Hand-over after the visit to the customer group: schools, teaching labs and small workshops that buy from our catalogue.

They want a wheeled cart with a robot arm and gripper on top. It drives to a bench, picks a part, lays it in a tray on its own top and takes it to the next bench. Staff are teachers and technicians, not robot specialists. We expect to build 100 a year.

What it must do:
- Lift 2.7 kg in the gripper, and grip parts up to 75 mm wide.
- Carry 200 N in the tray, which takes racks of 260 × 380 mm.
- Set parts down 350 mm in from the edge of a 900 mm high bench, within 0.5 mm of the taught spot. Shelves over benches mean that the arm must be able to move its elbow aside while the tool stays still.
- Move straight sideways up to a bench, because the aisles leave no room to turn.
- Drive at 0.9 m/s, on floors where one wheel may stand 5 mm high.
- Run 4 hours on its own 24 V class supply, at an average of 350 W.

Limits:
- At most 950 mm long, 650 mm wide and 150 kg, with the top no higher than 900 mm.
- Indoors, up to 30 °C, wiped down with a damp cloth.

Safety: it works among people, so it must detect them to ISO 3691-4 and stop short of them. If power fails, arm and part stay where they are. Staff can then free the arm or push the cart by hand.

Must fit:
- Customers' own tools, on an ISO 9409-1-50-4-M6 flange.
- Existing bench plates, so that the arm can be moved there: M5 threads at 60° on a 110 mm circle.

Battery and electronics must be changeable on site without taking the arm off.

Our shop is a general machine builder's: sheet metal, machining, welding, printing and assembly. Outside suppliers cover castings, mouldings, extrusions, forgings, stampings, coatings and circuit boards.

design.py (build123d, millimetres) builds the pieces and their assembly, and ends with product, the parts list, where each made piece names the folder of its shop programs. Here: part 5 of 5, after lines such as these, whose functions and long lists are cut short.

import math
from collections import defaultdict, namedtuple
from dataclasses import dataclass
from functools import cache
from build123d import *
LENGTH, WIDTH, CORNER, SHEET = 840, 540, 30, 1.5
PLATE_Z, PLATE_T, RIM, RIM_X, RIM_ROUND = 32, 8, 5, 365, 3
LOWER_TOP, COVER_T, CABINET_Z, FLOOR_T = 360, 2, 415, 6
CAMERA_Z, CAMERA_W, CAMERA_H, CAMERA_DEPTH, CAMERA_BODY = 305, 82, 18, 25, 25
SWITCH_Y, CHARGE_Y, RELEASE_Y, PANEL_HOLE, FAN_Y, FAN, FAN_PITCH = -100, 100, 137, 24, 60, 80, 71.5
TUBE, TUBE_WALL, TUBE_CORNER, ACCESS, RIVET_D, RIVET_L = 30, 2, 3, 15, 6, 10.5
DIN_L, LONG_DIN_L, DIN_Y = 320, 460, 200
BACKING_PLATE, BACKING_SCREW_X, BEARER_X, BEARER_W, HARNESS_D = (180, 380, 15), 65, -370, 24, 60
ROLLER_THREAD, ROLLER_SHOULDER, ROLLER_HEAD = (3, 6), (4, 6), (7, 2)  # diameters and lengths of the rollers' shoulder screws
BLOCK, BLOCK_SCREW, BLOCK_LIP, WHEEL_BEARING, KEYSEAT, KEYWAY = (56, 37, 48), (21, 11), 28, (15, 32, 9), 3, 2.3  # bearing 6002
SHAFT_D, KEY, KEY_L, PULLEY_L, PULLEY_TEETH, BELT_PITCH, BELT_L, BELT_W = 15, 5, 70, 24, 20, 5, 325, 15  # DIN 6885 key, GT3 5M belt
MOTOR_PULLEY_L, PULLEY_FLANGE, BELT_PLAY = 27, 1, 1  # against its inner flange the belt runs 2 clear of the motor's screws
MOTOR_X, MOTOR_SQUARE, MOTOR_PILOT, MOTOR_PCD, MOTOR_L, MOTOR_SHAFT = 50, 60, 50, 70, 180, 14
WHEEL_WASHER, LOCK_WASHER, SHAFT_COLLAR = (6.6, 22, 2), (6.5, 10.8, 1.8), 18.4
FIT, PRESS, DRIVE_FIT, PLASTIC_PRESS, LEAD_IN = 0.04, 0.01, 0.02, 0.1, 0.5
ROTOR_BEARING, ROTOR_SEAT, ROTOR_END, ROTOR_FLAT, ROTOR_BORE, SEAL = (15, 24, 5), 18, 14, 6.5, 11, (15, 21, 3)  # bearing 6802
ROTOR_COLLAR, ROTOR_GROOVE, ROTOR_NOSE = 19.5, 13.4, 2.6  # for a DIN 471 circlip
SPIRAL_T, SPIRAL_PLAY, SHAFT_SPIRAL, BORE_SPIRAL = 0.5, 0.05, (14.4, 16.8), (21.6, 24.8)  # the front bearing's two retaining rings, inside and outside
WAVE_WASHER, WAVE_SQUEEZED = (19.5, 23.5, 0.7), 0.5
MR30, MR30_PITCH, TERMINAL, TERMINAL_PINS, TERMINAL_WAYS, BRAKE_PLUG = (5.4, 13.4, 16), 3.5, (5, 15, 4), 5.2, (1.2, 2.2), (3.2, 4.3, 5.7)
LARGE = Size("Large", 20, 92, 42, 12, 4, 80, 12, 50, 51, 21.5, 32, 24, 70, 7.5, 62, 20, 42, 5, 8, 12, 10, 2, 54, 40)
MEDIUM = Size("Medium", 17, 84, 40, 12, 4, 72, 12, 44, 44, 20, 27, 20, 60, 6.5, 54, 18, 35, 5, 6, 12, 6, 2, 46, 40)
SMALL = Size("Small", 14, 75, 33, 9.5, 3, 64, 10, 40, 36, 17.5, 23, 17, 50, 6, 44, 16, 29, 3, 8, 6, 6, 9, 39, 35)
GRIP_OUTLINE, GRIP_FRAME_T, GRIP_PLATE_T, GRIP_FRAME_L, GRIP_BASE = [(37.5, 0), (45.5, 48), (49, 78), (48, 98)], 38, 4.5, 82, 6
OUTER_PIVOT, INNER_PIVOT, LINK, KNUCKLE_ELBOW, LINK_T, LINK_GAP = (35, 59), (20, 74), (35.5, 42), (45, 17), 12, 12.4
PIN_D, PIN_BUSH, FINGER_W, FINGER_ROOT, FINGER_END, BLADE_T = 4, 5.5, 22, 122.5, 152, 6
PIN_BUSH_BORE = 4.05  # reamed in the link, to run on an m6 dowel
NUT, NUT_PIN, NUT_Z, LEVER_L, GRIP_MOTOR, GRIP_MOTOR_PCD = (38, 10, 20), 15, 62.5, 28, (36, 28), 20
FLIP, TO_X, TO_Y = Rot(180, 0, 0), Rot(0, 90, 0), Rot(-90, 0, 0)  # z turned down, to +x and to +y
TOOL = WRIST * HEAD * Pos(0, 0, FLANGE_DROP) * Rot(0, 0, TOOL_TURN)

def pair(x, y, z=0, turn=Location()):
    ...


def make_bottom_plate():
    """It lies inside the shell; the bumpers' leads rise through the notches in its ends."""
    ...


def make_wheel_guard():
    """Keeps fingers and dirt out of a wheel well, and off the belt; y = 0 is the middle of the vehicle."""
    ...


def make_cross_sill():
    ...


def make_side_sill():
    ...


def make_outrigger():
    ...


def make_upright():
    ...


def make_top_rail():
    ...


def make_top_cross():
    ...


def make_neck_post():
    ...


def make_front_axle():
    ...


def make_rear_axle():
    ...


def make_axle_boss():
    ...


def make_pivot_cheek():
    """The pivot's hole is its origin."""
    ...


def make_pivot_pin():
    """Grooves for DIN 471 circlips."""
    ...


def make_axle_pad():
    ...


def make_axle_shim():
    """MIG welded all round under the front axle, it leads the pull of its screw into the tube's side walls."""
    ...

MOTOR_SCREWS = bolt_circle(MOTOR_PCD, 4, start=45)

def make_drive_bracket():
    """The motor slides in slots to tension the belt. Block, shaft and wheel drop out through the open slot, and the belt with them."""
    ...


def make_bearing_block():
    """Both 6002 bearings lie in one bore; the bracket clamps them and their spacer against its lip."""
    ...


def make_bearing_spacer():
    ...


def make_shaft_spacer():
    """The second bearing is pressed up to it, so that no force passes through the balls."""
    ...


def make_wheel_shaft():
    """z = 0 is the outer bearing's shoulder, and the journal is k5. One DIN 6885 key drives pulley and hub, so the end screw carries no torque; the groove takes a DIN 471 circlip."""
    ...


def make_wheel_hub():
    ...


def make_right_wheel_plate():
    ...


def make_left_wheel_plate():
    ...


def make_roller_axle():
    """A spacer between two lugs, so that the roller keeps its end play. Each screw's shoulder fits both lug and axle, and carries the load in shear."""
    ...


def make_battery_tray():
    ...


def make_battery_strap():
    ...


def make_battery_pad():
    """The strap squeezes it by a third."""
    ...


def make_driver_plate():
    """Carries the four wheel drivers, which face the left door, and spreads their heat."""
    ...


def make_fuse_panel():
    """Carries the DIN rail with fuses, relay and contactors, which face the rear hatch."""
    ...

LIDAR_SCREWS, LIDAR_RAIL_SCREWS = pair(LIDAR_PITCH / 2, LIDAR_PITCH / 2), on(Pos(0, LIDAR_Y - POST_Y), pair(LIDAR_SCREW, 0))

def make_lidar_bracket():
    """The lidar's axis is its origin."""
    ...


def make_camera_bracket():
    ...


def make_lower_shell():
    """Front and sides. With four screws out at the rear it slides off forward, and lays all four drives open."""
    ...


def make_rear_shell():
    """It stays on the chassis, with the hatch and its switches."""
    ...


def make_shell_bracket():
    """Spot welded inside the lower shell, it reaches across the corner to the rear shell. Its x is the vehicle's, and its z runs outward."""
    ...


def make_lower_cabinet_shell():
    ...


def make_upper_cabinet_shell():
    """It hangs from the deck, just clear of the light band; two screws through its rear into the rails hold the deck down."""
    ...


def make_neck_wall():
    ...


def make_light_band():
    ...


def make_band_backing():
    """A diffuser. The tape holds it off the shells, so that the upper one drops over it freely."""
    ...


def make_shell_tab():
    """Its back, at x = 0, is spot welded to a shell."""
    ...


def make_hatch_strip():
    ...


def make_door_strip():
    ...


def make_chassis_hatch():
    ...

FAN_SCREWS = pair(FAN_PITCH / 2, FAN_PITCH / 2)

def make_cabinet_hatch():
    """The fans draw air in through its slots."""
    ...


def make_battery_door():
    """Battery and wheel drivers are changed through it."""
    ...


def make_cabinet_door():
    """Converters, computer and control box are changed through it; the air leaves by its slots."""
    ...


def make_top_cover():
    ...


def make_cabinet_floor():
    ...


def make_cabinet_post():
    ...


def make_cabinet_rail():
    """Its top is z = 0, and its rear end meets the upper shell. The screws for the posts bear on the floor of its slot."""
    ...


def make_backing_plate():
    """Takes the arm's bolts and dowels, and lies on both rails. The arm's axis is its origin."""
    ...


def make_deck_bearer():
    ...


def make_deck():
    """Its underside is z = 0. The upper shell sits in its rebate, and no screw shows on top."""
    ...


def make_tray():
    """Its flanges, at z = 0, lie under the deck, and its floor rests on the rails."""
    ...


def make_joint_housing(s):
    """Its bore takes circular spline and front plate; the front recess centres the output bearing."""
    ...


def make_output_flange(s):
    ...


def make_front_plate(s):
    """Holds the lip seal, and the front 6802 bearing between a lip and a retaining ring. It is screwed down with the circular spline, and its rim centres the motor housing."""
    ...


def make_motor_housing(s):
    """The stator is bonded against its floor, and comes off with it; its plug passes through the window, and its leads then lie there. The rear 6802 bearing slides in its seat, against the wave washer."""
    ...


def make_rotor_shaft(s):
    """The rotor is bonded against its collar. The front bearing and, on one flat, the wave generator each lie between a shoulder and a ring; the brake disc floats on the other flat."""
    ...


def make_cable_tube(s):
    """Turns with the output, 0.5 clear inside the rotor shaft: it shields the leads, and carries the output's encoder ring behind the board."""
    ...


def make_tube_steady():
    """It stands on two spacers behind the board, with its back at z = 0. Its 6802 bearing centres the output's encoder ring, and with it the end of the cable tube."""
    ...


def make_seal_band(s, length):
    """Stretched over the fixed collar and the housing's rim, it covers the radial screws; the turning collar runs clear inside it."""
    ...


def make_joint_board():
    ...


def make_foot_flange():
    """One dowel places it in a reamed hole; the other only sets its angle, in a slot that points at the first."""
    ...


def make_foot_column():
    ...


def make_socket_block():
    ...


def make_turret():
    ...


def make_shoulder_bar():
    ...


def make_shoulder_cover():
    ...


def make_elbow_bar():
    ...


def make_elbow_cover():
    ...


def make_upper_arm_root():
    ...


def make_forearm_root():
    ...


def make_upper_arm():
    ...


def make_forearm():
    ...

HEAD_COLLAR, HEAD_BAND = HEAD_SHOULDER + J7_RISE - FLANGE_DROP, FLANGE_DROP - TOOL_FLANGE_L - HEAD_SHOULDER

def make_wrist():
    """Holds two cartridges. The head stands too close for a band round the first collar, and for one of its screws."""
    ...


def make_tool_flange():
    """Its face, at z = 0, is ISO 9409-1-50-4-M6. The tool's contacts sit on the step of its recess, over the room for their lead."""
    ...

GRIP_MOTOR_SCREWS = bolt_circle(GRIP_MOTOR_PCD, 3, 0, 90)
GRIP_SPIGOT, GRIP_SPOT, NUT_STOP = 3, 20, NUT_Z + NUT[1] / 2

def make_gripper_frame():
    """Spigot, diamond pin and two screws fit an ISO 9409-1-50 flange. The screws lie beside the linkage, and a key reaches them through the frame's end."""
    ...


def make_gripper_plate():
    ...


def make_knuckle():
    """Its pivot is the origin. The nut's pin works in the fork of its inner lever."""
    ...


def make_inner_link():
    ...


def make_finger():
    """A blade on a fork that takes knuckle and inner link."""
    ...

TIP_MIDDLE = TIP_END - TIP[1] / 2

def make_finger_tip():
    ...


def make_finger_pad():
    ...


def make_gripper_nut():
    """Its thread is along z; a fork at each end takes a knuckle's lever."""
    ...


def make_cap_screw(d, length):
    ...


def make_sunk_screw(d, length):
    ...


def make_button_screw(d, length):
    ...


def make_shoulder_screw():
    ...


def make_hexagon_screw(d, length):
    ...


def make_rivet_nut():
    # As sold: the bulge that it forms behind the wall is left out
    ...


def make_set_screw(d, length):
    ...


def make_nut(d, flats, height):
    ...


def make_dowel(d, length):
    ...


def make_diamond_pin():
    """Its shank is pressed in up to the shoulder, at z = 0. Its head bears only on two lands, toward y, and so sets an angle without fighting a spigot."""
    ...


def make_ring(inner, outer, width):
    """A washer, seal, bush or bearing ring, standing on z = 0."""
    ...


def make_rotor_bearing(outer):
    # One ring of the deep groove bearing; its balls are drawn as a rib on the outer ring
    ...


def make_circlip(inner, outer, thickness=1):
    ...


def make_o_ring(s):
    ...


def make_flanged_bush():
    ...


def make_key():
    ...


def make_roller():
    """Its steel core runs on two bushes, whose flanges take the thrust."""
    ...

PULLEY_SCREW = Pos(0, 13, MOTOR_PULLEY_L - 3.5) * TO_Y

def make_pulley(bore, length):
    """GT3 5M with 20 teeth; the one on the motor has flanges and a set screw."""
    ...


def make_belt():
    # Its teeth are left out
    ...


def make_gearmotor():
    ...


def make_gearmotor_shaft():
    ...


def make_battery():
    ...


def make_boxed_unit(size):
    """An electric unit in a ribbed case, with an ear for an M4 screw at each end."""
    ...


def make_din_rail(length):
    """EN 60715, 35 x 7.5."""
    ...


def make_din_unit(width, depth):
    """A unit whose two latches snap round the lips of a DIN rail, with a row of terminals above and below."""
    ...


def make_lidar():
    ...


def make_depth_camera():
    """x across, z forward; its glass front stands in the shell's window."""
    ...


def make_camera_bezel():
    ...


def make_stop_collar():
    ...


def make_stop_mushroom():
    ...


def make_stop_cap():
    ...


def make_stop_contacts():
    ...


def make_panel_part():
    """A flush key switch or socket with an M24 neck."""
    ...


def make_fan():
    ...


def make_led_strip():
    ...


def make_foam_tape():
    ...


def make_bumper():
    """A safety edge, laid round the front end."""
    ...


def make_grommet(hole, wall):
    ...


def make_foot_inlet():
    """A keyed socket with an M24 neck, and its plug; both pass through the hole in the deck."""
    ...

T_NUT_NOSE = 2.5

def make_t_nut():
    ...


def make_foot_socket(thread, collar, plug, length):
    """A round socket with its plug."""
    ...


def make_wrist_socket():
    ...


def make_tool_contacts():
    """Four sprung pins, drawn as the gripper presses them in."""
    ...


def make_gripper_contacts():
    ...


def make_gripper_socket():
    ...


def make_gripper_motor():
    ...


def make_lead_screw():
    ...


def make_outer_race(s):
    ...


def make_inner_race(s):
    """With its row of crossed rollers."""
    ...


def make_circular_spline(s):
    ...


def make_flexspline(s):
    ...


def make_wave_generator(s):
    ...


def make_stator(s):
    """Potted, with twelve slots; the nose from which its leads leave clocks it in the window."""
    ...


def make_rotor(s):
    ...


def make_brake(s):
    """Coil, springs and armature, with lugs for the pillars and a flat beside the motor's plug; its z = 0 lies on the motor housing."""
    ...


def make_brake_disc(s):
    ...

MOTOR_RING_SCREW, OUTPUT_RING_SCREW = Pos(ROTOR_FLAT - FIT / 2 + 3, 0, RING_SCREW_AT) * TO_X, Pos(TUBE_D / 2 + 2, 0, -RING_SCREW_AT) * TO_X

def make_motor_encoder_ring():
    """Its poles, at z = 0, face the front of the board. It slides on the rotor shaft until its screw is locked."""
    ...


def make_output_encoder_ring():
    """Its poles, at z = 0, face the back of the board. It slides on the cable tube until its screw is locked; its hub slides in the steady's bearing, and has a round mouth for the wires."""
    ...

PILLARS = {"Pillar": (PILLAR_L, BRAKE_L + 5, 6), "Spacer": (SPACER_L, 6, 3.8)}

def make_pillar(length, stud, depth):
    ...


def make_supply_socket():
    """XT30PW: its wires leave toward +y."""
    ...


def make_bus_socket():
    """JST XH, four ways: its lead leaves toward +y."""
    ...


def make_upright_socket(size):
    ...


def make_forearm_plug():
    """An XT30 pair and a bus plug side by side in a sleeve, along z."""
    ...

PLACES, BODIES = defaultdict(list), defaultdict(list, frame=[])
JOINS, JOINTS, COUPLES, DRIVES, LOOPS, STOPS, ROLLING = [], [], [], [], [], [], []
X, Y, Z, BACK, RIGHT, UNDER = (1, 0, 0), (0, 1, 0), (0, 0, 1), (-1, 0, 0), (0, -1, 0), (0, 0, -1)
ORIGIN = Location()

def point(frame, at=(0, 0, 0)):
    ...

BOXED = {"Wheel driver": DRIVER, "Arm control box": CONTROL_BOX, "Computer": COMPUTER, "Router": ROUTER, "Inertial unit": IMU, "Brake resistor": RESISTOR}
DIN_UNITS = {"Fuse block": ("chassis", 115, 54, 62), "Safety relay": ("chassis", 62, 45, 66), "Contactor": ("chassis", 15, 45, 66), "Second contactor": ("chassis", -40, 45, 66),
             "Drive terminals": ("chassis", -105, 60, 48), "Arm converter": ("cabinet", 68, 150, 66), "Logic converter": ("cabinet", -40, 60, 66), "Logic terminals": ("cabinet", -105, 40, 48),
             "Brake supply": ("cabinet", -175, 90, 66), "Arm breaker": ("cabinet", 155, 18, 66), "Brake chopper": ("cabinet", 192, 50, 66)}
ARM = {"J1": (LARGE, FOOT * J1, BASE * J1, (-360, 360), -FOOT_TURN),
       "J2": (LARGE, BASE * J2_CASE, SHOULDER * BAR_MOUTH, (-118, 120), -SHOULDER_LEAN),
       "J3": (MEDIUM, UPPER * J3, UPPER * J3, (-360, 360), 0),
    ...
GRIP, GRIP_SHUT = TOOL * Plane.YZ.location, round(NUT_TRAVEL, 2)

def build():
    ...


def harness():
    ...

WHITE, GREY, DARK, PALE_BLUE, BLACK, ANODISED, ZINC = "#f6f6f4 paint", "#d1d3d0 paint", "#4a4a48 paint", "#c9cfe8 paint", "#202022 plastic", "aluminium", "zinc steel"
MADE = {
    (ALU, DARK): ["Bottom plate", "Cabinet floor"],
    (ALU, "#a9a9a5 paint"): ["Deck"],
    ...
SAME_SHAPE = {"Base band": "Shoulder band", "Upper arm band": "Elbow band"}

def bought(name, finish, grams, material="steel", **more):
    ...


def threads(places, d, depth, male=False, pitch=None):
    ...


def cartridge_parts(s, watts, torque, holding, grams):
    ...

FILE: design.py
def bought_parts():
    standards = {"Cap screw": "ISO4762", "Countersunk screw": "ISO10642", "Button screw": "ISO7380", "Hexagon screw": "ISO4017", "Set screw": "ISO4026",
                 "Dowel": "ISO2338", "Lock nut": "ISO10511"}
    gearmotor, stop = "brushless servo gearmotor 60, 24 V 150 W, planetary gearbox 15:1, with encoder and brake", "emergency stop button 22 mm, mushroom 40, two break contacts"
    camera, servo = "depth camera 90 x 25 x 25, USB 5 V 3 W", "servo motor 36 with driver and M6 lead screw, 24 V 30 W, RS-485"
    return {name: {"bought": f"{standards[kind]} {size}"} for name in PLACES for kind, _, size in [name.rpartition(" ")] if kind in standards} | {
        **{f"{name} bearing {part}": {"bought": f"BEARING {number}"} for name, number in (("Wheel", 6002), ("Rotor", 6802), ("Tube", 6802)) for part in ("outer", "inner")},
        **cartridge_parts(LARGE, 270, 0.85, 1.2, (100, 50, 75, 155, 255, 290, 110, 120, 20)), **cartridge_parts(MEDIUM, 160, 0.5, 0.62, (60, 35, 50, 135, 190, 200, 60, 88, 15)),
        **cartridge_parts(SMALL, 60, 0.19, 0.32, (38, 22, 28, 98, 115, 130, 30, 66, 11)),
        "Lip seal": bought("rotary shaft seal 15 x 21 x 3", "black rubber", 1, "rubber NBR"),
        "Wave washer": bought("wave washer for a bearing of 24, 25 N at 0.5", "blackened steel", 0.2, "spring steel", flexible=True),
        "Retaining ring 24": bought("spiral retaining ring for a bore of 24, 0.5 thick", "blackened steel", 0.4, "spring steel", flexible=True),
        "Retaining ring 15": bought("spiral retaining ring for a shaft of 15, 0.5 thick", "blackened steel", 0.2, "spring steel", flexible=True),
        "Motor encoder ring": bought("nonius magnet ring 29, 32 and 31 pole pairs, on a hub for 14", ANODISED, 4, "aluminium", threads=threads([MOTOR_RING_SCREW], 2, 3)),
        "Output encoder ring": bought("nonius magnet ring 29, 32 and 31 pole pairs, on a hub 10 x 15", ANODISED, 5, "aluminium", threads=threads([OUTPUT_RING_SCREW], 2, 2)),
        **{name: bought(f"hexagon pillar M2.5 x {length}, male and female", "brass", length / 5, "brass", threads=threads([ORIGIN], 2.5, stud, True) + threads([Pos(0, 0, length)], 2.5, depth))
           for name, (length, stud, depth) in PILLARS.items()},
        "Supply socket": bought("board connector XT30PW with plug, 15 A, 30 A peak", "yellow plastic", 3, "PA6"), "Bus socket": bought("board connector JST XH with plug, 4 ways, 3 A", "white plastic", 1, "PA6"),
        "Motor socket": bought("board connector MR30 with plug, 15 A, 30 A peak", "yellow plastic", 3.5, "PA6"), "Brake socket": bought("board connector 1.25 with plug, 2 ways, 1 A", "white plastic", 0.15, "PA6"),
        "Lead terminal": bought("board-in terminal with strain relief, 2 ways of 25 A and 5 of 3 A", "white plastic", 0.7, "PA6"),
        "Forearm plug": bought("inline plug pair in a sleeve, XT30 and 4 ways of 3 A", BLACK, 5, "PA6"),
        "Tool contacts": bought("spring contact block 31.5, 4 ways, 3 A", BLACK, 5, "PBT"), "Gripper contacts": bought("ring contact plate 11, 4 ways, 3 A", BLACK, 0.6, "PBT"),
        "Roller": bought("mecanum roller 20 x 46, polyurethane 95 A on a steel core, two flanged bushes 6, 60 kg", "black rubber", 28, "polyurethane"),
        "Shoulder screw 4x6": bought("shoulder screw 4 x 6 with a low head, M3, class 12.9", "blackened steel", 1.4, threads=threads([Pos(0, 0, -ROLLER_SHOULDER[1])], *ROLLER_THREAD, True)),
        "Diamond pin": bought("diamond locating pin DIN 6321 C 6 x 7, hardened, head g6, shank 4 n6", "steel", 2),
        "Wheel pulley": bought("timing pulley GT3 5M, 20 teeth, bore 15 with keyway", ANODISED, 30, "aluminium"),
        "Motor pulley": bought("timing pulley GT3 5M, 20 teeth, flanged, bore 14 with keyway", ANODISED, 37, "aluminium", threads=threads([PULLEY_SCREW], 4, 6)),
        "Belt": bought("timing belt GT3 325-5M-15", "black rubber", 19, "rubber CR"),
        "Gearmotor": bought(gearmotor, "#2c2c2e paint", 2300, threads=threads([place * FLIP for place in MOTOR_SCREWS], 5, 10)), "Gearmotor shaft": bought(gearmotor, "steel", 70),
        "Key": bought("parallel key DIN 6885 A 5 x 5 x 70", "steel", 13), "Wheel washer": bought("washer ISO 7094 6.6 x 22", ZINC, 5),
        "Lock washer": bought("wedge-locking washer pair M6", ZINC, 0.7), "Rivet nut": bought("rivet nut M4, small countersunk head", ZINC, 1, threads=threads([Pos(0, 0, 6 - RIVET_L)], 4, 6)),
        "Circlip 15": bought("circlip DIN 471 15 x 1", "blackened steel", 0.7, "spring steel", flexible=True),
        "Circlip 14": bought("circlip DIN 471 14 x 1", "blackened steel", 0.6, "spring steel", flexible=True),
        "Circlip 12": bought("circlip DIN 471 12 x 1", "blackened steel", 0.5, "spring steel", flexible=True),
        "Axle bush": bought("flanged bronze bush 12 x 16 x 17, bore E6, outside s6", "bronze", 15, "bronze"),
        "Link bush": bought(f"plain bush 4 x 5.5 x 12, outside s6, reamed to {PIN_BUSH_BORE} in its link", "bronze", 1, "bronze"),
        "T-nut": bought("T-slot nut M8 for slot 8", ZINC, 12, threads=threads([Pos(0, 0, T_NUT_NOSE)], 8, T_NUT_NOSE + 6)),
        "Battery": bought("lithium iron phosphate battery 25.6 V 60 Ah with 100 A protection board and thermistor", "#27406e plastic", 15000, "ABS"),
        "Wheel driver": bought("brushless servo driver 24 V 20 A with brake output, release input, speed output and a two-channel stop input that cuts torque and brake, CAN", BLACK, 300, "aluminium"),
        "DIN rail": bought("DIN rail 35 x 7.5", ZINC, 110), "Long DIN rail": bought("DIN rail 35 x 7.5, 460 long", ZINC, 160),
        "Brake supply": bought("DC UPS 24 V 5 A, regulated, with its own protected cells and three ways fused at 3 A", ANODISED, 900, "aluminium"),
        "Arm breaker": bought("DC circuit breaker C 16 A", "grey plastic", 110, "PA6"), "Brake chopper": bought("shunt regulator 26.5 V 15 A, with 10000 uF", ANODISED, 350, "aluminium"),
        "Brake resistor": bought("braking resistor 2.2 ohm 100 W in an aluminium case, with thermostat", ANODISED, 240, "aluminium"),
        "Fuse block": bought("fuse block: 63 A main, 15 A logic, 20 A charging", "grey plastic", 250, "PA6"),
        "Safety relay": bought("configurable two-channel safety relay 24 V with speed monitor, for two stop buttons in series, key, two edges and two fields; undelayed outputs, and contacts delayed 0.5 s", "yellow plastic", 290, "PA6"),
        **{name: bought("DC contactor 63 A with an auxiliary make contact of 6 A, coil 24 V", "grey plastic", 380, "PA6") for name in ("Contactor", "Second contactor")},
        "Drive terminals": bought("fused terminal block: four 20 A ways and one 30 A way", "grey plastic", 180, "PA6"), "Logic terminals": bought("fused terminal block 12 V", "grey plastic", 110, "PA6"),
        "Arm converter": bought("DC converter 24 V 25 A, regulated", ANODISED, 1000, "aluminium"), "Logic converter": bought("DC converter 12 V 150 W", ANODISED, 450, "aluminium"),
        "Arm control box": bought("arm control box 24 V 500 W with standby supply, brake feed, release input and a fused, diode-blocked 2 A outlet; Ethernet and RS-485", "#e8e8e8 paint", 1800, "aluminium"),
        "Computer": bought("fanless industrial computer 12 V 60 W", BLACK, 1900, "aluminium"),
        "Router": bought("wireless router and Ethernet switch 12 V 6 W", BLACK, 300, "aluminium"), "Inertial unit": bought("inertial unit, USB 5 V", "#b03020 paint", 40, "aluminium"),
        "Lidar": bought("2D lidar, 270 degrees, 10 m, with switchable protective fields and two field outputs, 12 V 4 W, Ethernet", BLACK, 130, "PC", threads=threads([place * FLIP for place in LIDAR_SCREWS], 3, 7)),
        "Depth camera": bought(camera, "#38383a plastic", 72, "aluminium", threads=threads(pair(22.5, 0, turn=Pos(0, -CAMERA_BODY / 2) * Rot(90, 0, 0)), 3, 6)),
        "Camera bezel": bought(camera, ANODISED, 1, "aluminium"),
        "Stop collar": bought(stop, "chrome", 25, "zinc"), "Stop mushroom": bought(stop, "#f0622a plastic", 12, "PC"), "Stop cap": bought(stop, "#f2e61e plastic", 2, "PC"),
        "Stop contacts": bought(stop, BLACK, 35, "PA6"),
        "Key switch": bought("key switch 24 V 80 A, flush", "chrome", 80, threads=threads([ORIGIN], PANEL_HOLE, 20, True, 1)),
        "Charging socket": bought("charging socket 29 V 20 A, flush", BLACK, 50, "zinc", threads=threads([ORIGIN], PANEL_HOLE, 20, True, 1)),
        "Release switch": bought("keyed selector switch 24 V 5 A, flush, sprung back to off from both sides, with two break contacts: wheels free, off, arm free", BLACK, 50, "zinc", threads=threads([ORIGIN], PANEL_HOLE, 20, True, 1)),
        "Bumper": bought("safety edge 8 x 5 with lead and plug, self-adhesive", "#4a4a48 plastic", 30, "rubber EPDM"),
        "Foam tape": bought("clear acrylic foam tape 20 x 1.5", "clear", 65, "foam"),
        "Panel nut": bought("panel nut M24 x 1", "brass", 9, "brass", threads=threads([FLIP], PANEL_HOLE, 4, pitch=1)),
        "Fan": bought("fan 80 x 25, 12 V 2 W", BLACK, 80, "PBT", threads=threads(FAN_SCREWS, 4, 10)), "LED strip": bought("LED strip 12 V 12 W, blue, 2.7 m", "white plastic", 70, "PET"),
        "Floor grommet": bought("rubber grommet for a 60 hole", "black rubber", 9, "rubber EPDM"),
        "Foot inlet": bought("keyed round socket M24 with plug, 2 ways of 25 A and 10 of 3 A", "nickel", 110, "zinc", threads=threads([Pos(0, 0, 20)], PANEL_HOLE, 20, True, 1)),
        "Power socket": bought("round outlet M16 with shrouded female contacts and its plug, 24 V 5 A", "nickel", 60, "brass", threads=threads([ORIGIN], 16, 4, True)),
        "Signal socket": bought("round signal socket M12 with plug, 4 ways", "nickel", 30, "brass", threads=threads([ORIGIN], 12, 4, True)),
        "Wrist socket": bought("flanged tool socket, 12 ways", "#b4b6bc paint", 14, "brass"),
        "Gripper socket": bought("round socket M12, 5 ways", "#55555a paint", 8, "brass", threads=threads([ORIGIN], 12, 6, True)),
        "Gripper motor": bought(servo, BLACK, 130, threads=threads([FLIP * place for place in GRIP_MOTOR_SCREWS], 3, 7)),
        "Lead screw": bought(servo, "steel", 12, threads=threads([Pos(0, 0, NUT_STOP - GRIP_BASE - 0.8)], 6, NUT_STOP - GRIP_BASE - GRIP_MOTOR[1] - 0.8, True)),
    }


OVER_TRAY, IN_TRAY, OVER_STATION, ON_STATION, HOME = (dict(zip(ARM, angles)) for angles in (
    (1, -27, 0, -39, -1, -13, 0), (1, -36, 0, -37, -1, -3, 0), (97, -38, 25, -66, -26, -33, 90), (95, -44, 25, -58, -30, -20, 90), [0] * 7))
SHOW = [{"move": move, "seconds": seconds, "steady": seconds < 1} for move, seconds in (
    ({"roll": 600}, 1.1), (OVER_TRAY, 0.6), (IN_TRAY, 0.5), ({"grip": round(0.7 * GRIP_SHUT)}, 0.5), (OVER_TRAY, 0.5), (OVER_STATION, 1.1), (ON_STATION, 0.5), ({"grip": 0}, 0.5), (HOME, 1.1))]


def pieces():
    made = {name: {"folder": SAME_SHAPE.get(name, name).lower().replace(" ", "_"), "material": material, "finish": finish} for (material, finish), names in MADE.items() for name in names}
    return made | bought_parts()


if __name__ == "__main__":
    order = build()
    assembly = Compound(children=[
        *[place * make_cross_sill() for place in PLACES["Cross sill"]],  # Cross sill
        *[place * make_side_sill() for place in PLACES["Side sill"]],  # Side sill
        *[place * make_outrigger() for place in PLACES["Outrigger"]],  # Outrigger
        *[place * make_upright() for place in PLACES["Upright"]],  # Upright
        *[place * make_top_rail() for place in PLACES["Top rail"]],  # Top rail
        *[place * make_top_cross() for place in PLACES["Top cross"]],  # Top cross
        *[place * make_neck_post() for place in PLACES["Neck post"]],  # Neck post
        PLACES["Bottom plate"][0] * make_bottom_plate(),  # Bottom plate-1
        PLACES["Front axle"][0] * make_front_axle(),  # Front axle-1
        *[place * make_drive_bracket() for place in PLACES["Drive bracket"]],  # Drive bracket
        *[place * make_bearing_block() for place in PLACES["Bearing block"]],  # Bearing block
        *[place * make_wheel_shaft() for place in PLACES["Wheel shaft"]],  # Wheel shaft
        *[place * make_bearing_spacer() for place in PLACES["Bearing spacer"]],  # Bearing spacer
        *[place * make_shaft_spacer() for place in PLACES["Shaft spacer"]],  # Shaft spacer
        *[place * make_wheel_hub() for place in PLACES["Wheel hub"]],  # Wheel hub
        *[place * make_right_wheel_plate() for place in PLACES["Right wheel plate"]],  # Right wheel plate
        *[place * make_left_wheel_plate() for place in PLACES["Left wheel plate"]],  # Left wheel plate
        *[place * make_roller_axle() for place in PLACES["Roller axle"]],  # Roller axle
        *[place * make_axle_shim() for place in PLACES["Axle shim"]],  # Axle shim
        PLACES["Rear axle"][0] * make_rear_axle(),  # Rear axle-1
        PLACES["Axle boss"][0] * make_axle_boss(),  # Axle boss-1
        *[place * make_axle_pad() for place in PLACES["Axle pad"]],  # Axle pad
        *[place * make_pivot_cheek() for place in PLACES["Pivot cheek"]],  # Pivot cheek
        PLACES["Pivot pin"][0] * make_pivot_pin(),  # Pivot pin-1
        *[place * make_wheel_guard() for place in PLACES["Wheel guard"]],  # Wheel guard
        PLACES["Battery strap"][0] * make_battery_strap(),  # Battery strap-1
        PLACES["Battery pad"][0] * make_battery_pad(),  # Battery pad-1
        PLACES["Driver plate"][0] * make_driver_plate(),  # Driver plate-1
        PLACES["Battery tray"][0] * make_battery_tray(),  # Battery tray-1
        PLACES["Fuse panel"][0] * make_fuse_panel(),  # Fuse panel-1
        *[place * make_lidar_bracket() for place in PLACES["Lidar bracket"]],  # Lidar bracket
        PLACES["Lower shell"][0] * make_lower_shell(),  # Lower shell-1
        PLACES["Rear shell"][0] * make_rear_shell(),  # Rear shell-1
        *[place * make_shell_bracket() for place in PLACES["Shell bracket"]],  # Shell bracket
        PLACES["Chassis hatch"][0] * make_chassis_hatch(),  # Chassis hatch-1
        PLACES["Camera bracket"][0] * make_camera_bracket(),  # Camera bracket-1
        *[place * make_shell_tab() for place in PLACES["Shell tab"]],  # Shell tab
        *[place * make_hatch_strip() for place in PLACES["Hatch strip"]],  # Hatch strip
        *[place * make_door_strip() for place in PLACES["Door strip"]],  # Door strip
        PLACES["Battery door"][0] * make_battery_door(),  # Battery door-1
        PLACES["Top cover"][0] * make_top_cover(),  # Top cover-1
        PLACES["Neck wall"][0] * make_neck_wall(),  # Neck wall-1
        PLACES["Lower cabinet shell"][0] * make_lower_cabinet_shell(),  # Lower cabinet shell-1
        PLACES["Upper cabinet shell"][0] * make_upper_cabinet_shell(),  # Upper cabinet shell-1
        PLACES["Band backing"][0] * make_band_backing(),  # Band backing-1
        PLACES["Light band"][0] * make_light_band(),  # Light band-1
        PLACES["Cabinet floor"][0] * make_cabinet_floor(),  # Cabinet floor-1
        *[place * make_cabinet_post() for place in PLACES["Cabinet post"]],  # Cabinet post
        *[place * make_cabinet_rail() for place in PLACES["Cabinet rail"]],  # Cabinet rail
        PLACES["Deck"][0] * make_deck(),  # Deck-1
        PLACES["Tray"][0] * make_tray(),  # Tray-1
        PLACES["Deck bearer"][0] * make_deck_bearer(),  # Deck bearer-1
        PLACES["Cabinet hatch"][0] * make_cabinet_hatch(),  # Cabinet hatch-1
        PLACES["Backing plate"][0] * make_backing_plate(),  # Backing plate-1
        PLACES["Cabinet door"][0] * make_cabinet_door(),  # Cabinet door-1
        PLACES["Foot flange"][0] * make_foot_flange(),  # Foot flange-1
        PLACES["Foot column"][0] * make_foot_column(),  # Foot column-1
        PLACES["Socket block"][0] * make_socket_block(),  # Socket block-1
        PLACES["Turret"][0] * make_turret(),  # Turret-1
        *[place * make_joint_housing(LARGE) for place in PLACES["Large housing"]],  # Large housing
        *[place * make_cable_tube(LARGE) for place in PLACES["Large cable tube"]],  # Large cable tube
        *[place * make_rotor_shaft(LARGE) for place in PLACES["Large rotor shaft"]],  # Large rotor shaft
        *[place * make_front_plate(LARGE) for place in PLACES["Large front plate"]],  # Large front plate
        *[place * make_motor_housing(LARGE) for place in PLACES["Large motor housing"]],  # Large motor housing
        *[place * make_joint_board() for place in PLACES["Joint board"]],  # Joint board
        *[place * make_tube_steady() for place in PLACES["Tube steady"]],  # Tube steady
        *[place * make_output_flange(LARGE) for place in PLACES["Large output flange"]],  # Large output flange
        PLACES["Base band"][0] * make_seal_band(LARGE, LARGE.band),  # Base band-1
        PLACES["Shoulder bar"][0] * make_shoulder_bar(),  # Shoulder bar-1
        PLACES["Shoulder band"][0] * make_seal_band(LARGE, LARGE.band),  # Shoulder band-1
        PLACES["Upper arm root"][0] * make_upper_arm_root(),  # Upper arm root-1
        PLACES["Shoulder cover"][0] * make_shoulder_cover(),  # Shoulder cover-1
        PLACES["Upper arm"][0] * make_upper_arm(),  # Upper arm-1
        *[place * make_joint_housing(MEDIUM) for place in PLACES["Medium housing"]],  # Medium housing
        *[place * make_cable_tube(MEDIUM) for place in PLACES["Medium cable tube"]],  # Medium cable tube
        *[place * make_rotor_shaft(MEDIUM) for place in PLACES["Medium rotor shaft"]],  # Medium rotor shaft
        *[place * make_front_plate(MEDIUM) for place in PLACES["Medium front plate"]],  # Medium front plate
        *[place * make_motor_housing(MEDIUM) for place in PLACES["Medium motor housing"]],  # Medium motor housing
        *[place * make_output_flange(MEDIUM) for place in PLACES["Medium output flange"]],  # Medium output flange
        PLACES["Upper arm band"][0] * make_seal_band(MEDIUM, MEDIUM.band),  # Upper arm band-1
        PLACES["Elbow bar"][0] * make_elbow_bar(),  # Elbow bar-1
        *[place * make_seal_band(MEDIUM, MEDIUM.band) for place in PLACES["Elbow band"]],  # Elbow band
        PLACES["Forearm root"][0] * make_forearm_root(),  # Forearm root-1
        PLACES["Elbow cover"][0] * make_elbow_cover(),  # Elbow cover-1
        PLACES["Forearm"][0] * make_forearm(),  # Forearm-1
        *[place * make_joint_housing(SMALL) for place in PLACES["Small housing"]],  # Small housing
        *[place * make_cable_tube(SMALL) for place in PLACES["Small cable tube"]],  # Small cable tube
        *[place * make_rotor_shaft(SMALL) for place in PLACES["Small rotor shaft"]],  # Small rotor shaft
        *[place * make_front_plate(SMALL) for place in PLACES["Small front plate"]],  # Small front plate
        *[place * make_motor_housing(SMALL) for place in PLACES["Small motor housing"]],  # Small motor housing
        PLACES["Small output flange"][0] * make_output_flange(SMALL),  # Small output flange-1
        PLACES["Wrist band"][0] * make_seal_band(SMALL, -SMALL.collar_end),  # Wrist band-1
        PLACES["Wrist"][0] * make_wrist(),  # Wrist-1
        PLACES["Tool flange"][0] * make_tool_flange(),  # Tool flange-1
        PLACES["Head band"][0] * make_seal_band(SMALL, HEAD_BAND),  # Head band-1
        PLACES["Gripper frame"][0] * make_gripper_frame(),  # Gripper frame-1
        PLACES["Gripper nut"][0] * make_gripper_nut(),  # Gripper nut-1
        *[place * make_finger() for place in PLACES["Finger"]],  # Finger
        *[place * make_finger_tip() for place in PLACES["Finger tip"]],  # Finger tip
        *[place * make_finger_pad() for place in PLACES["Finger pad"]],  # Finger pad
        *[place * make_knuckle() for place in PLACES["Knuckle"]],  # Knuckle
        *[place * make_inner_link() for place in PLACES["Inner link"]],  # Inner link
        *[place * make_gripper_plate() for place in PLACES["Gripper plate"]],  # Gripper plate
        *[place * make_rivet_nut() for place in PLACES["Rivet nut"]],  # Rivet nut
        *[place * make_ring(20.8, *WHEEL_BEARING[1:]) for place in PLACES["Wheel bearing outer"]],  # Wheel bearing outer
        *[place * make_ring(WHEEL_BEARING[0], 20.4, WHEEL_BEARING[2]) for place in PLACES["Wheel bearing inner"]],  # Wheel bearing inner
        *[place * make_circlip(14.3, 19) for place in PLACES["Circlip 15"]],  # Circlip 15
        *[place * make_key() for place in PLACES["Key"]],  # Key
        *[place * make_pulley(SHAFT_D, PULLEY_L) for place in PLACES["Wheel pulley"]],  # Wheel pulley
        *[place * make_gearmotor() for place in PLACES["Gearmotor"]],  # Gearmotor
        *[place * make_gearmotor_shaft() for place in PLACES["Gearmotor shaft"]],  # Gearmotor shaft
        *[place * make_pulley(MOTOR_SHAFT, MOTOR_PULLEY_L) for place in PLACES["Motor pulley"]],  # Motor pulley
        *[place * make_belt() for place in PLACES["Belt"]],  # Belt
        *[place * make_roller() for place in PLACES["Roller"]],  # Roller
        *[place * make_ring(*WHEEL_WASHER) for place in PLACES["Wheel washer"]],  # Wheel washer
        *[place * make_ring(*LOCK_WASHER) for place in PLACES["Lock washer"]],  # Lock washer
        *[place * make_flanged_bush() for place in PLACES["Axle bush"]],  # Axle bush
        *[place * make_circlip(11.5, 16) for place in PLACES["Circlip 12"]],  # Circlip 12
        *[place * make_boxed_unit(BOXED["Wheel driver"]) for place in PLACES["Wheel driver"]],  # Wheel driver
        PLACES["Battery"][0] * make_battery(),  # Battery-1
        PLACES["DIN rail"][0] * make_din_rail(DIN_L),  # DIN rail-1
        PLACES["Long DIN rail"][0] * make_din_rail(LONG_DIN_L),  # Long DIN rail-1
        PLACES["Fuse block"][0] * make_din_unit(*DIN_UNITS["Fuse block"][2:]),  # Fuse block-1
        PLACES["Safety relay"][0] * make_din_unit(*DIN_UNITS["Safety relay"][2:]),  # Safety relay-1
        PLACES["Contactor"][0] * make_din_unit(*DIN_UNITS["Contactor"][2:]),  # Contactor-1
        PLACES["Second contactor"][0] * make_din_unit(*DIN_UNITS["Second contactor"][2:]),  # Second contactor-1
        PLACES["Drive terminals"][0] * make_din_unit(*DIN_UNITS["Drive terminals"][2:]),  # Drive terminals-1
        *[place * make_lidar() for place in PLACES["Lidar"]],  # Lidar
        PLACES["Key switch"][0] * make_panel_part(),  # Key switch-1
        *[place * make_nut(PANEL_HOLE, 29, 4) for place in PLACES["Panel nut"]],  # Panel nut
        PLACES["Charging socket"][0] * make_panel_part(),  # Charging socket-1
        PLACES["Depth camera"][0] * make_depth_camera(),  # Depth camera-1
        PLACES["Camera bezel"][0] * make_camera_bezel(),  # Camera bezel-1
        *[place * make_stop_collar() for place in PLACES["Stop collar"]],  # Stop collar
        *[place * make_stop_mushroom() for place in PLACES["Stop mushroom"]],  # Stop mushroom
        *[place * make_stop_cap() for place in PLACES["Stop cap"]],  # Stop cap
        *[place * make_stop_contacts() for place in PLACES["Stop contacts"]],  # Stop contacts
        PLACES["LED strip"][0] * make_led_strip(),  # LED strip-1
        *[place * make_t_nut() for place in PLACES["T-nut"]],  # T-nut
        PLACES["Floor grommet"][0] * make_grommet(HARNESS_D, FLOOR_T),  # Floor grommet-1
        PLACES["Arm control box"][0] * make_boxed_unit(BOXED["Arm control box"]),  # Arm control box-1
        PLACES["Computer"][0] * make_boxed_unit(BOXED["Computer"]),  # Computer-1
        PLACES["Router"][0] * make_boxed_unit(BOXED["Router"]),  # Router-1
        PLACES["Inertial unit"][0] * make_boxed_unit(BOXED["Inertial unit"]),  # Inertial unit-1
        PLACES["Arm converter"][0] * make_din_unit(*DIN_UNITS["Arm converter"][2:]),  # Arm converter-1
        PLACES["Logic converter"][0] * make_din_unit(*DIN_UNITS["Logic converter"][2:]),  # Logic converter-1
        PLACES["Logic terminals"][0] * make_din_unit(*DIN_UNITS["Logic terminals"][2:]),  # Logic terminals-1
        *[place * make_fan() for place in PLACES["Fan"]],  # Fan
        PLACES["Brake supply"][0] * make_din_unit(*DIN_UNITS["Brake supply"][2:]),  # Brake supply-1
        PLACES["Arm breaker"][0] * make_din_unit(*DIN_UNITS["Arm breaker"][2:]),  # Arm breaker-1
        PLACES["Brake chopper"][0] * make_din_unit(*DIN_UNITS["Brake chopper"][2:]),  # Brake chopper-1
        PLACES["Brake resistor"][0] * make_boxed_unit(BOXED["Brake resistor"]),  # Brake resistor-1
        PLACES["Release switch"][0] * make_panel_part(),  # Release switch-1
        *[place * make_bumper() for place in PLACES["Bumper"]],  # Bumper
        PLACES["Foam tape"][0] * make_foam_tape(),  # Foam tape-1
        PLACES["Foot inlet"][0] * make_foot_inlet(),  # Foot inlet-1
        PLACES["Forearm plug"][0] * make_forearm_plug(),  # Forearm plug-1
        PLACES["Tool contacts"][0] * make_tool_contacts(),  # Tool contacts-1
        PLACES["Gripper contacts"][0] * make_gripper_contacts(),  # Gripper contacts-1
        PLACES["Power socket"][0] * make_foot_socket(16, 24, 19, 41),  # Power socket-1
        PLACES["Signal socket"][0] * make_foot_socket(12, 19, 15, 26),  # Signal socket-1
        *[place * make_circular_spline(LARGE) for place in PLACES["Large circular spline"]],  # Large circular spline
        *[place * make_stator(LARGE) for place in PLACES["Large stator"]],  # Large stator
        *[place * make_outer_race(LARGE) for place in PLACES["Large outer race"]],  # Large outer race
        *[place * make_inner_race(LARGE) for place in PLACES["Large inner race"]],  # Large inner race
        *[place * make_flexspline(LARGE) for place in PLACES["Large flexspline"]],  # Large flexspline
        *[place * make_wave_generator(LARGE) for place in PLACES["Large wave generator"]],  # Large wave generator
        *[place * make_rotor(LARGE) for place in PLACES["Large rotor"]],  # Large rotor
        *[place * make_ring(SEAL[0], SEAL[1] + 0.2, SEAL[2]) for place in PLACES["Lip seal"]],  # Lip seal
        *[place * make_rotor_bearing(True) for place in PLACES["Rotor bearing outer"]],  # Rotor bearing outer
        *[place * make_rotor_bearing(False) for place in PLACES["Rotor bearing inner"]],  # Rotor bearing inner
        *[place * make_ring(*WAVE_WASHER) for place in PLACES["Wave washer"]],  # Wave washer
        *[place * make_rotor_bearing(True) for place in PLACES["Tube bearing outer"]],  # Tube bearing outer
        *[place * make_rotor_bearing(False) for place in PLACES["Tube bearing inner"]],  # Tube bearing inner
        *[place * make_circlip(*BORE_SPIRAL, SPIRAL_T) for place in PLACES["Retaining ring 24"]],  # Retaining ring 24
        *[place * make_circlip(*SHAFT_SPIRAL, SPIRAL_T) for place in PLACES["Retaining ring 15"]],  # Retaining ring 15
        *[place * make_circlip(ROTOR_GROOVE, 18) for place in PLACES["Circlip 14"]],  # Circlip 14
        *[place * make_motor_encoder_ring() for place in PLACES["Motor encoder ring"]],  # Motor encoder ring

        *[place * make_output_encoder_ring() for place in PLACES["Output encoder ring"]],  # Output encoder ring
        *[place * make_supply_socket() for place in PLACES["Supply socket"]],  # Supply socket
        *[place * make_bus_socket() for place in PLACES["Bus socket"]],  # Bus socket
        *[place * make_upright_socket(TERMINAL) for place in PLACES["Lead terminal"]],  # Lead terminal
        *[place * make_upright_socket(BRAKE_PLUG) for place in PLACES["Brake socket"]],  # Brake socket
        *[place * make_upright_socket(MR30) for place in PLACES["Motor socket"]],  # Motor socket
        *[place * make_pillar(*PILLARS["Pillar"]) for place in PLACES["Pillar"]],  # Pillar
        *[place * make_pillar(*PILLARS["Spacer"]) for place in PLACES["Spacer"]],  # Spacer
        *[place * make_brake(LARGE) for place in PLACES["Large brake"]],  # Large brake
        *[place * make_brake_disc(LARGE) for place in PLACES["Large brake disc"]],  # Large brake disc
        *[place * make_o_ring(LARGE) for place in PLACES["Large O-ring"]],  # Large O-ring
        *[place * make_circular_spline(MEDIUM) for place in PLACES["Medium circular spline"]],  # Medium circular spline
        *[place * make_stator(MEDIUM) for place in PLACES["Medium stator"]],  # Medium stator
        *[place * make_outer_race(MEDIUM) for place in PLACES["Medium outer race"]],  # Medium outer race
        *[place * make_inner_race(MEDIUM) for place in PLACES["Medium inner race"]],  # Medium inner race
        *[place * make_flexspline(MEDIUM) for place in PLACES["Medium flexspline"]],  # Medium flexspline
        *[place * make_wave_generator(MEDIUM) for place in PLACES["Medium wave generator"]],  # Medium wave generator
        *[place * make_rotor(MEDIUM) for place in PLACES["Medium rotor"]],  # Medium rotor
        *[place * make_brake(MEDIUM) for place in PLACES["Medium brake"]],  # Medium brake
        *[place * make_brake_disc(MEDIUM) for place in PLACES["Medium brake disc"]],  # Medium brake disc
        *[place * make_o_ring(MEDIUM) for place in PLACES["Medium O-ring"]],  # Medium O-ring
        *[place * make_circular_spline(SMALL) for place in PLACES["Small circular spline"]],  # Small circular spline
        *[place * make_stator(SMALL) for place in PLACES["Small stator"]],  # Small stator
        *[place * make_outer_race(SMALL) for place in PLACES["Small outer race"]],  # Small outer race
        *[place * make_inner_race(SMALL) for place in PLACES["Small inner race"]],  # Small inner race
        *[place * make_flexspline(SMALL) for place in PLACES["Small flexspline"]],  # Small flexspline
        *[place * make_wave_generator(SMALL) for place in PLACES["Small wave generator"]],  # Small wave generator
        *[place * make_rotor(SMALL) for place in PLACES["Small rotor"]],  # Small rotor
        *[place * make_brake(SMALL) for place in PLACES["Small brake"]],  # Small brake
        *[place * make_brake_disc(SMALL) for place in PLACES["Small brake disc"]],  # Small brake disc
        *[place * make_o_ring(SMALL) for place in PLACES["Small O-ring"]],  # Small O-ring
        PLACES["Wrist socket"][0] * make_wrist_socket(),  # Wrist socket-1
        PLACES["Gripper motor"][0] * make_gripper_motor(),  # Gripper motor-1
        PLACES["Lead screw"][0] * make_lead_screw(),  # Lead screw-1
        PLACES["Gripper socket"][0] * make_gripper_socket(),  # Gripper socket-1
        *[place * make_ring(PIN_BUSH_BORE, PIN_BUSH + DRIVE_FIT, LINK_T) for place in PLACES["Link bush"]],  # Link bush
        *[place * make_button_screw(3, 6) for place in PLACES["Button screw M3x6"]],  # Button screw M3x6
        *[place * make_button_screw(4, 12) for place in PLACES["Button screw M4x12"]],  # Button screw M4x12
        *[place * make_button_screw(4, 16) for place in PLACES["Button screw M4x16"]],  # Button screw M4x16
        *[place * make_button_screw(4, 6) for place in PLACES["Button screw M4x6"]],  # Button screw M4x6
        *[place * make_button_screw(4, 8) for place in PLACES["Button screw M4x8"]],  # Button screw M4x8
        *[place * make_button_screw(8, 16) for place in PLACES["Button screw M8x16"]],  # Button screw M8x16
        *[place * make_cap_screw(2.5, 35) for place in PLACES["Cap screw M2.5x35"]],  # Cap screw M2.5x35
        *[place * make_cap_screw(2.5, 40) for place in PLACES["Cap screw M2.5x40"]],  # Cap screw M2.5x40
        *[place * make_cap_screw(2.5, 5) for place in PLACES["Cap screw M2.5x5"]],  # Cap screw M2.5x5
        *[place * make_cap_screw(2.5, 6) for place in PLACES["Cap screw M2.5x6"]],  # Cap screw M2.5x6
        *[place * make_cap_screw(2, 6) for place in PLACES["Cap screw M2x6"]],  # Cap screw M2x6
        *[place * make_cap_screw(3, 10) for place in PLACES["Cap screw M3x10"]],  # Cap screw M3x10
        *[place * make_cap_screw(3, 12) for place in PLACES["Cap screw M3x12"]],  # Cap screw M3x12
        *[place * make_cap_screw(3, 16) for place in PLACES["Cap screw M3x16"]],  # Cap screw M3x16
        *[place * make_cap_screw(3, 6) for place in PLACES["Cap screw M3x6"]],  # Cap screw M3x6
        *[place * make_cap_screw(3, 25) for place in PLACES["Cap screw M3x25"]],  # Cap screw M3x25
        *[place * make_cap_screw(3, 8) for place in PLACES["Cap screw M3x8"]],  # Cap screw M3x8
        *[place * make_cap_screw(4, 12) for place in PLACES["Cap screw M4x12"]],  # Cap screw M4x12
        *[place * make_cap_screw(4, 6) for place in PLACES["Cap screw M4x6"]],  # Cap screw M4x6
        *[place * make_cap_screw(4, 60) for place in PLACES["Cap screw M4x60"]],  # Cap screw M4x60
        *[place * make_cap_screw(4, 8) for place in PLACES["Cap screw M4x8"]],  # Cap screw M4x8
        *[place * make_cap_screw(5, 10) for place in PLACES["Cap screw M5x10"]],  # Cap screw M5x10
        *[place * make_cap_screw(5, 14) for place in PLACES["Cap screw M5x14"]],  # Cap screw M5x14
        *[place * make_cap_screw(5, 16) for place in PLACES["Cap screw M5x16"]],  # Cap screw M5x16
        *[place * make_cap_screw(5, 25) for place in PLACES["Cap screw M5x25"]],  # Cap screw M5x25
        *[place * make_cap_screw(6, 12) for place in PLACES["Cap screw M6x12"]],  # Cap screw M6x12
        *[place * make_cap_screw(8, 10) for place in PLACES["Cap screw M8x10"]],  # Cap screw M8x10
        *[place * make_cap_screw(8, 16) for place in PLACES["Cap screw M8x16"]],  # Cap screw M8x16
        *[place * make_cap_screw(8, 20) for place in PLACES["Cap screw M8x20"]],  # Cap screw M8x20
        *[place * make_cap_screw(8, 45) for place in PLACES["Cap screw M8x45"]],  # Cap screw M8x45
        *[place * make_sunk_screw(3, 10) for place in PLACES["Countersunk screw M3x10"]],  # Countersunk screw M3x10
        *[place * make_sunk_screw(3, 14) for place in PLACES["Countersunk screw M3x14"]],  # Countersunk screw M3x14
        *[place * make_sunk_screw(3, 16) for place in PLACES["Countersunk screw M3x16"]],  # Countersunk screw M3x16
        *[place * make_sunk_screw(4, 10) for place in PLACES["Countersunk screw M4x10"]],  # Countersunk screw M4x10
        *[place * make_sunk_screw(4, 20) for place in PLACES["Countersunk screw M4x20"]],  # Countersunk screw M4x20
        *[place * make_sunk_screw(6, 20) for place in PLACES["Countersunk screw M6x20"]],  # Countersunk screw M6x20
        *[place * make_sunk_screw(8, 25) for place in PLACES["Countersunk screw M8x25"]],  # Countersunk screw M8x25
        *[place * make_dowel(3, 6) for place in PLACES["Dowel 3x6"]],  # Dowel 3x6
        *[place * make_dowel(4, 20) for place in PLACES["Dowel 4x20"]],  # Dowel 4x20
        *[place * make_dowel(4, 22) for place in PLACES["Dowel 4x22"]],  # Dowel 4x22
        *[place * make_dowel(4, 28) for place in PLACES["Dowel 4x28"]],  # Dowel 4x28
        *[place * make_dowel(4, 36) for place in PLACES["Dowel 4x36"]],  # Dowel 4x36
        *[place * make_dowel(5, 14) for place in PLACES["Dowel 5x14"]],  # Dowel 5x14
        *[place * make_dowel(5, 24) for place in PLACES["Dowel 5x24"]],  # Dowel 5x24
        *[place * make_diamond_pin() for place in PLACES["Diamond pin"]],  # Diamond pin
        *[place * make_hexagon_screw(6, 16) for place in PLACES["Hexagon screw M6x16"]],  # Hexagon screw M6x16
        *[place * make_shoulder_screw() for place in PLACES["Shoulder screw 4x6"]],  # Shoulder screw 4x6
        *[place * make_nut(4, 7, 5) for place in PLACES["Lock nut M4"]],  # Lock nut M4
        *[place * make_set_screw(2, 2) for place in PLACES["Set screw M2x2"]],  # Set screw M2x2
        *[place * make_set_screw(2, 3) for place in PLACES["Set screw M2x3"]],  # Set screw M2x3
        *[place * make_set_screw(4, 6) for place in PLACES["Set screw M4x6"]],  # Set screw M4x6
    ])

    product = {
        "name": "Mobile manipulator with a seven-axis arm",
        "yearly": 100,
        "pieces": pieces(), "bodies": BODIES, "joins": JOINS, "joints": JOINTS, "stops": STOPS, "loops": LOOPS, "couples": COUPLES, "drives": DRIVES,
        "rolls": {"along": X, "wheels": ROLLING},
        "tools": [{"on": "Gripper frame-1", "at": point(TOOL, (0, 0, TIP_MIDDLE)), "payload_kg": 2.7}],  # 3.5 kg at the flange, less the gripper
        "carries": [{"on": ["Tray-1"], "newtons": 200}],
        # Rails
        #   battery 25.6 V, 100 A: 63 A main fuse, key switch (red and black 10 mm2 leads); charging socket through a 20 A fuse
        #   drive rail 25.6 V, 63 A: behind both contactors; a 20 A way for each wheel driver, 30 A for the arm converter (grey two-core leads)
        #   arm rail 24 V, 8 A usual, 21 A at most: arm converter, C 16 breaker, which passes the peaks, chopper, control box, foot inlet, then red and black AWG 14 PTFE wires from board to board
        #     (0.75 mm2 to the last); the controller holds the sum of the joints to 500 W. Above 26.5 V the chopper burns up to 320 W of braking power in its resistor (red lead)
        #   tool rail 24 V, 2 A: from the arm rail through the last board's fuse, to the flange's contacts and the wrist socket, and so to the gripper and its socket
        #   brake supply 24 V, three ways of 3 A: it is ahead of the contactors, and has its own cells. One way feeds the release switch, the others these two rails
        #   standby rail 24 V, 0.6 A: the control box's logic and the joints' (a core of the blue bus lead); it reaches no brake
        #   coil rail 24 V, 2.3 A: through the auxiliary contacts of both contactors in series (thin red leads), control box and foot inlet to the seven brakes (another core of the bus lead)
        #   outlet 24 V, 2 A: from the arm rail through a fuse and a diode in the control box, by a lead and inlet ways of its own, to the foot's power socket; nothing can be fed in there
        #   logic rail 12 V, 12.5 A: 15 A fuse, logic converter, logic terminals; computer, router and lidars (a grey two-core lead each), fans and LED strip (red and black wires)
        #   USB 5 V, 1 A: from the computer to camera and inertial unit (black leads)
        # Loads and inputs
        #   wheel motors, brakes, encoders: each on its wheel driver by one orange hybrid lead; drivers on CAN from the computer; the blue leads between them also carry stop, speed and release
        #   joint motors and brakes: bridge and brake switch of the joint's own board (three orange AWG 16 wires, a grey lead); boards on RS-485 from the control box (blue)
        #   joint encoders: two sensors on each joint board read the rings, without a lead. They stay powered through a stop, and each board keeps its count of turns
        #     in flash, where the brakes keep it true while all is off
        #   gripper servo: its own driver, on the tool rail and the bus
        #   foot's signal socket: inputs of the control box, apart from the joints' bus
        #   lidars and arm control box: Ethernet to the router, and on to the computer (blue)
        #   both lidars' protective fields and both bumpers: to the safety relay (yellow), which at once opens the wheel drivers' stop inputs (yellow): torque goes, and the brakes close.
        #     The fields reach 600 all round at 1.05 m/s, where 0.1 s and 2 m/s2 need 380. The relay shrinks them with the speed, and mutes them for docking only below 0.05 m/s,
        #     from which an edge stops the vehicle within 4 of its 5 mm
        #   stop buttons: in series to the safety relay (yellow), which has the computer ramp the drives down. 0.5 s after any stop it drops both contactors (blue leads), and with them
        #     drive rail and coil rail: every brake closes by its springs, whatever the boards do
        #   release switch: it works only while its key is held over, and its break contacts then open the safety relay (yellow). One way it feeds the wheels' brakes; the other way
        #     the control box's release input and the coil rail (grey), and the boards pulse their brakes, so that the arm can be pushed aside
        "cables": harness(),  # a cartridge's wires are threaded through its tube on the bench, and their contacts then clicked into the plugs
        "order": order,
        "show": SHOW,
        "spec": {"size": [LENGTH + 2 * RIM, None, None], "grams": 125000, "volts": 24, "watts": 350, "run_hours": 4,
                 "mates": [["Tool flange-1", "PCD 50"], ["Foot flange-1", "PCD 110"]]},
    }
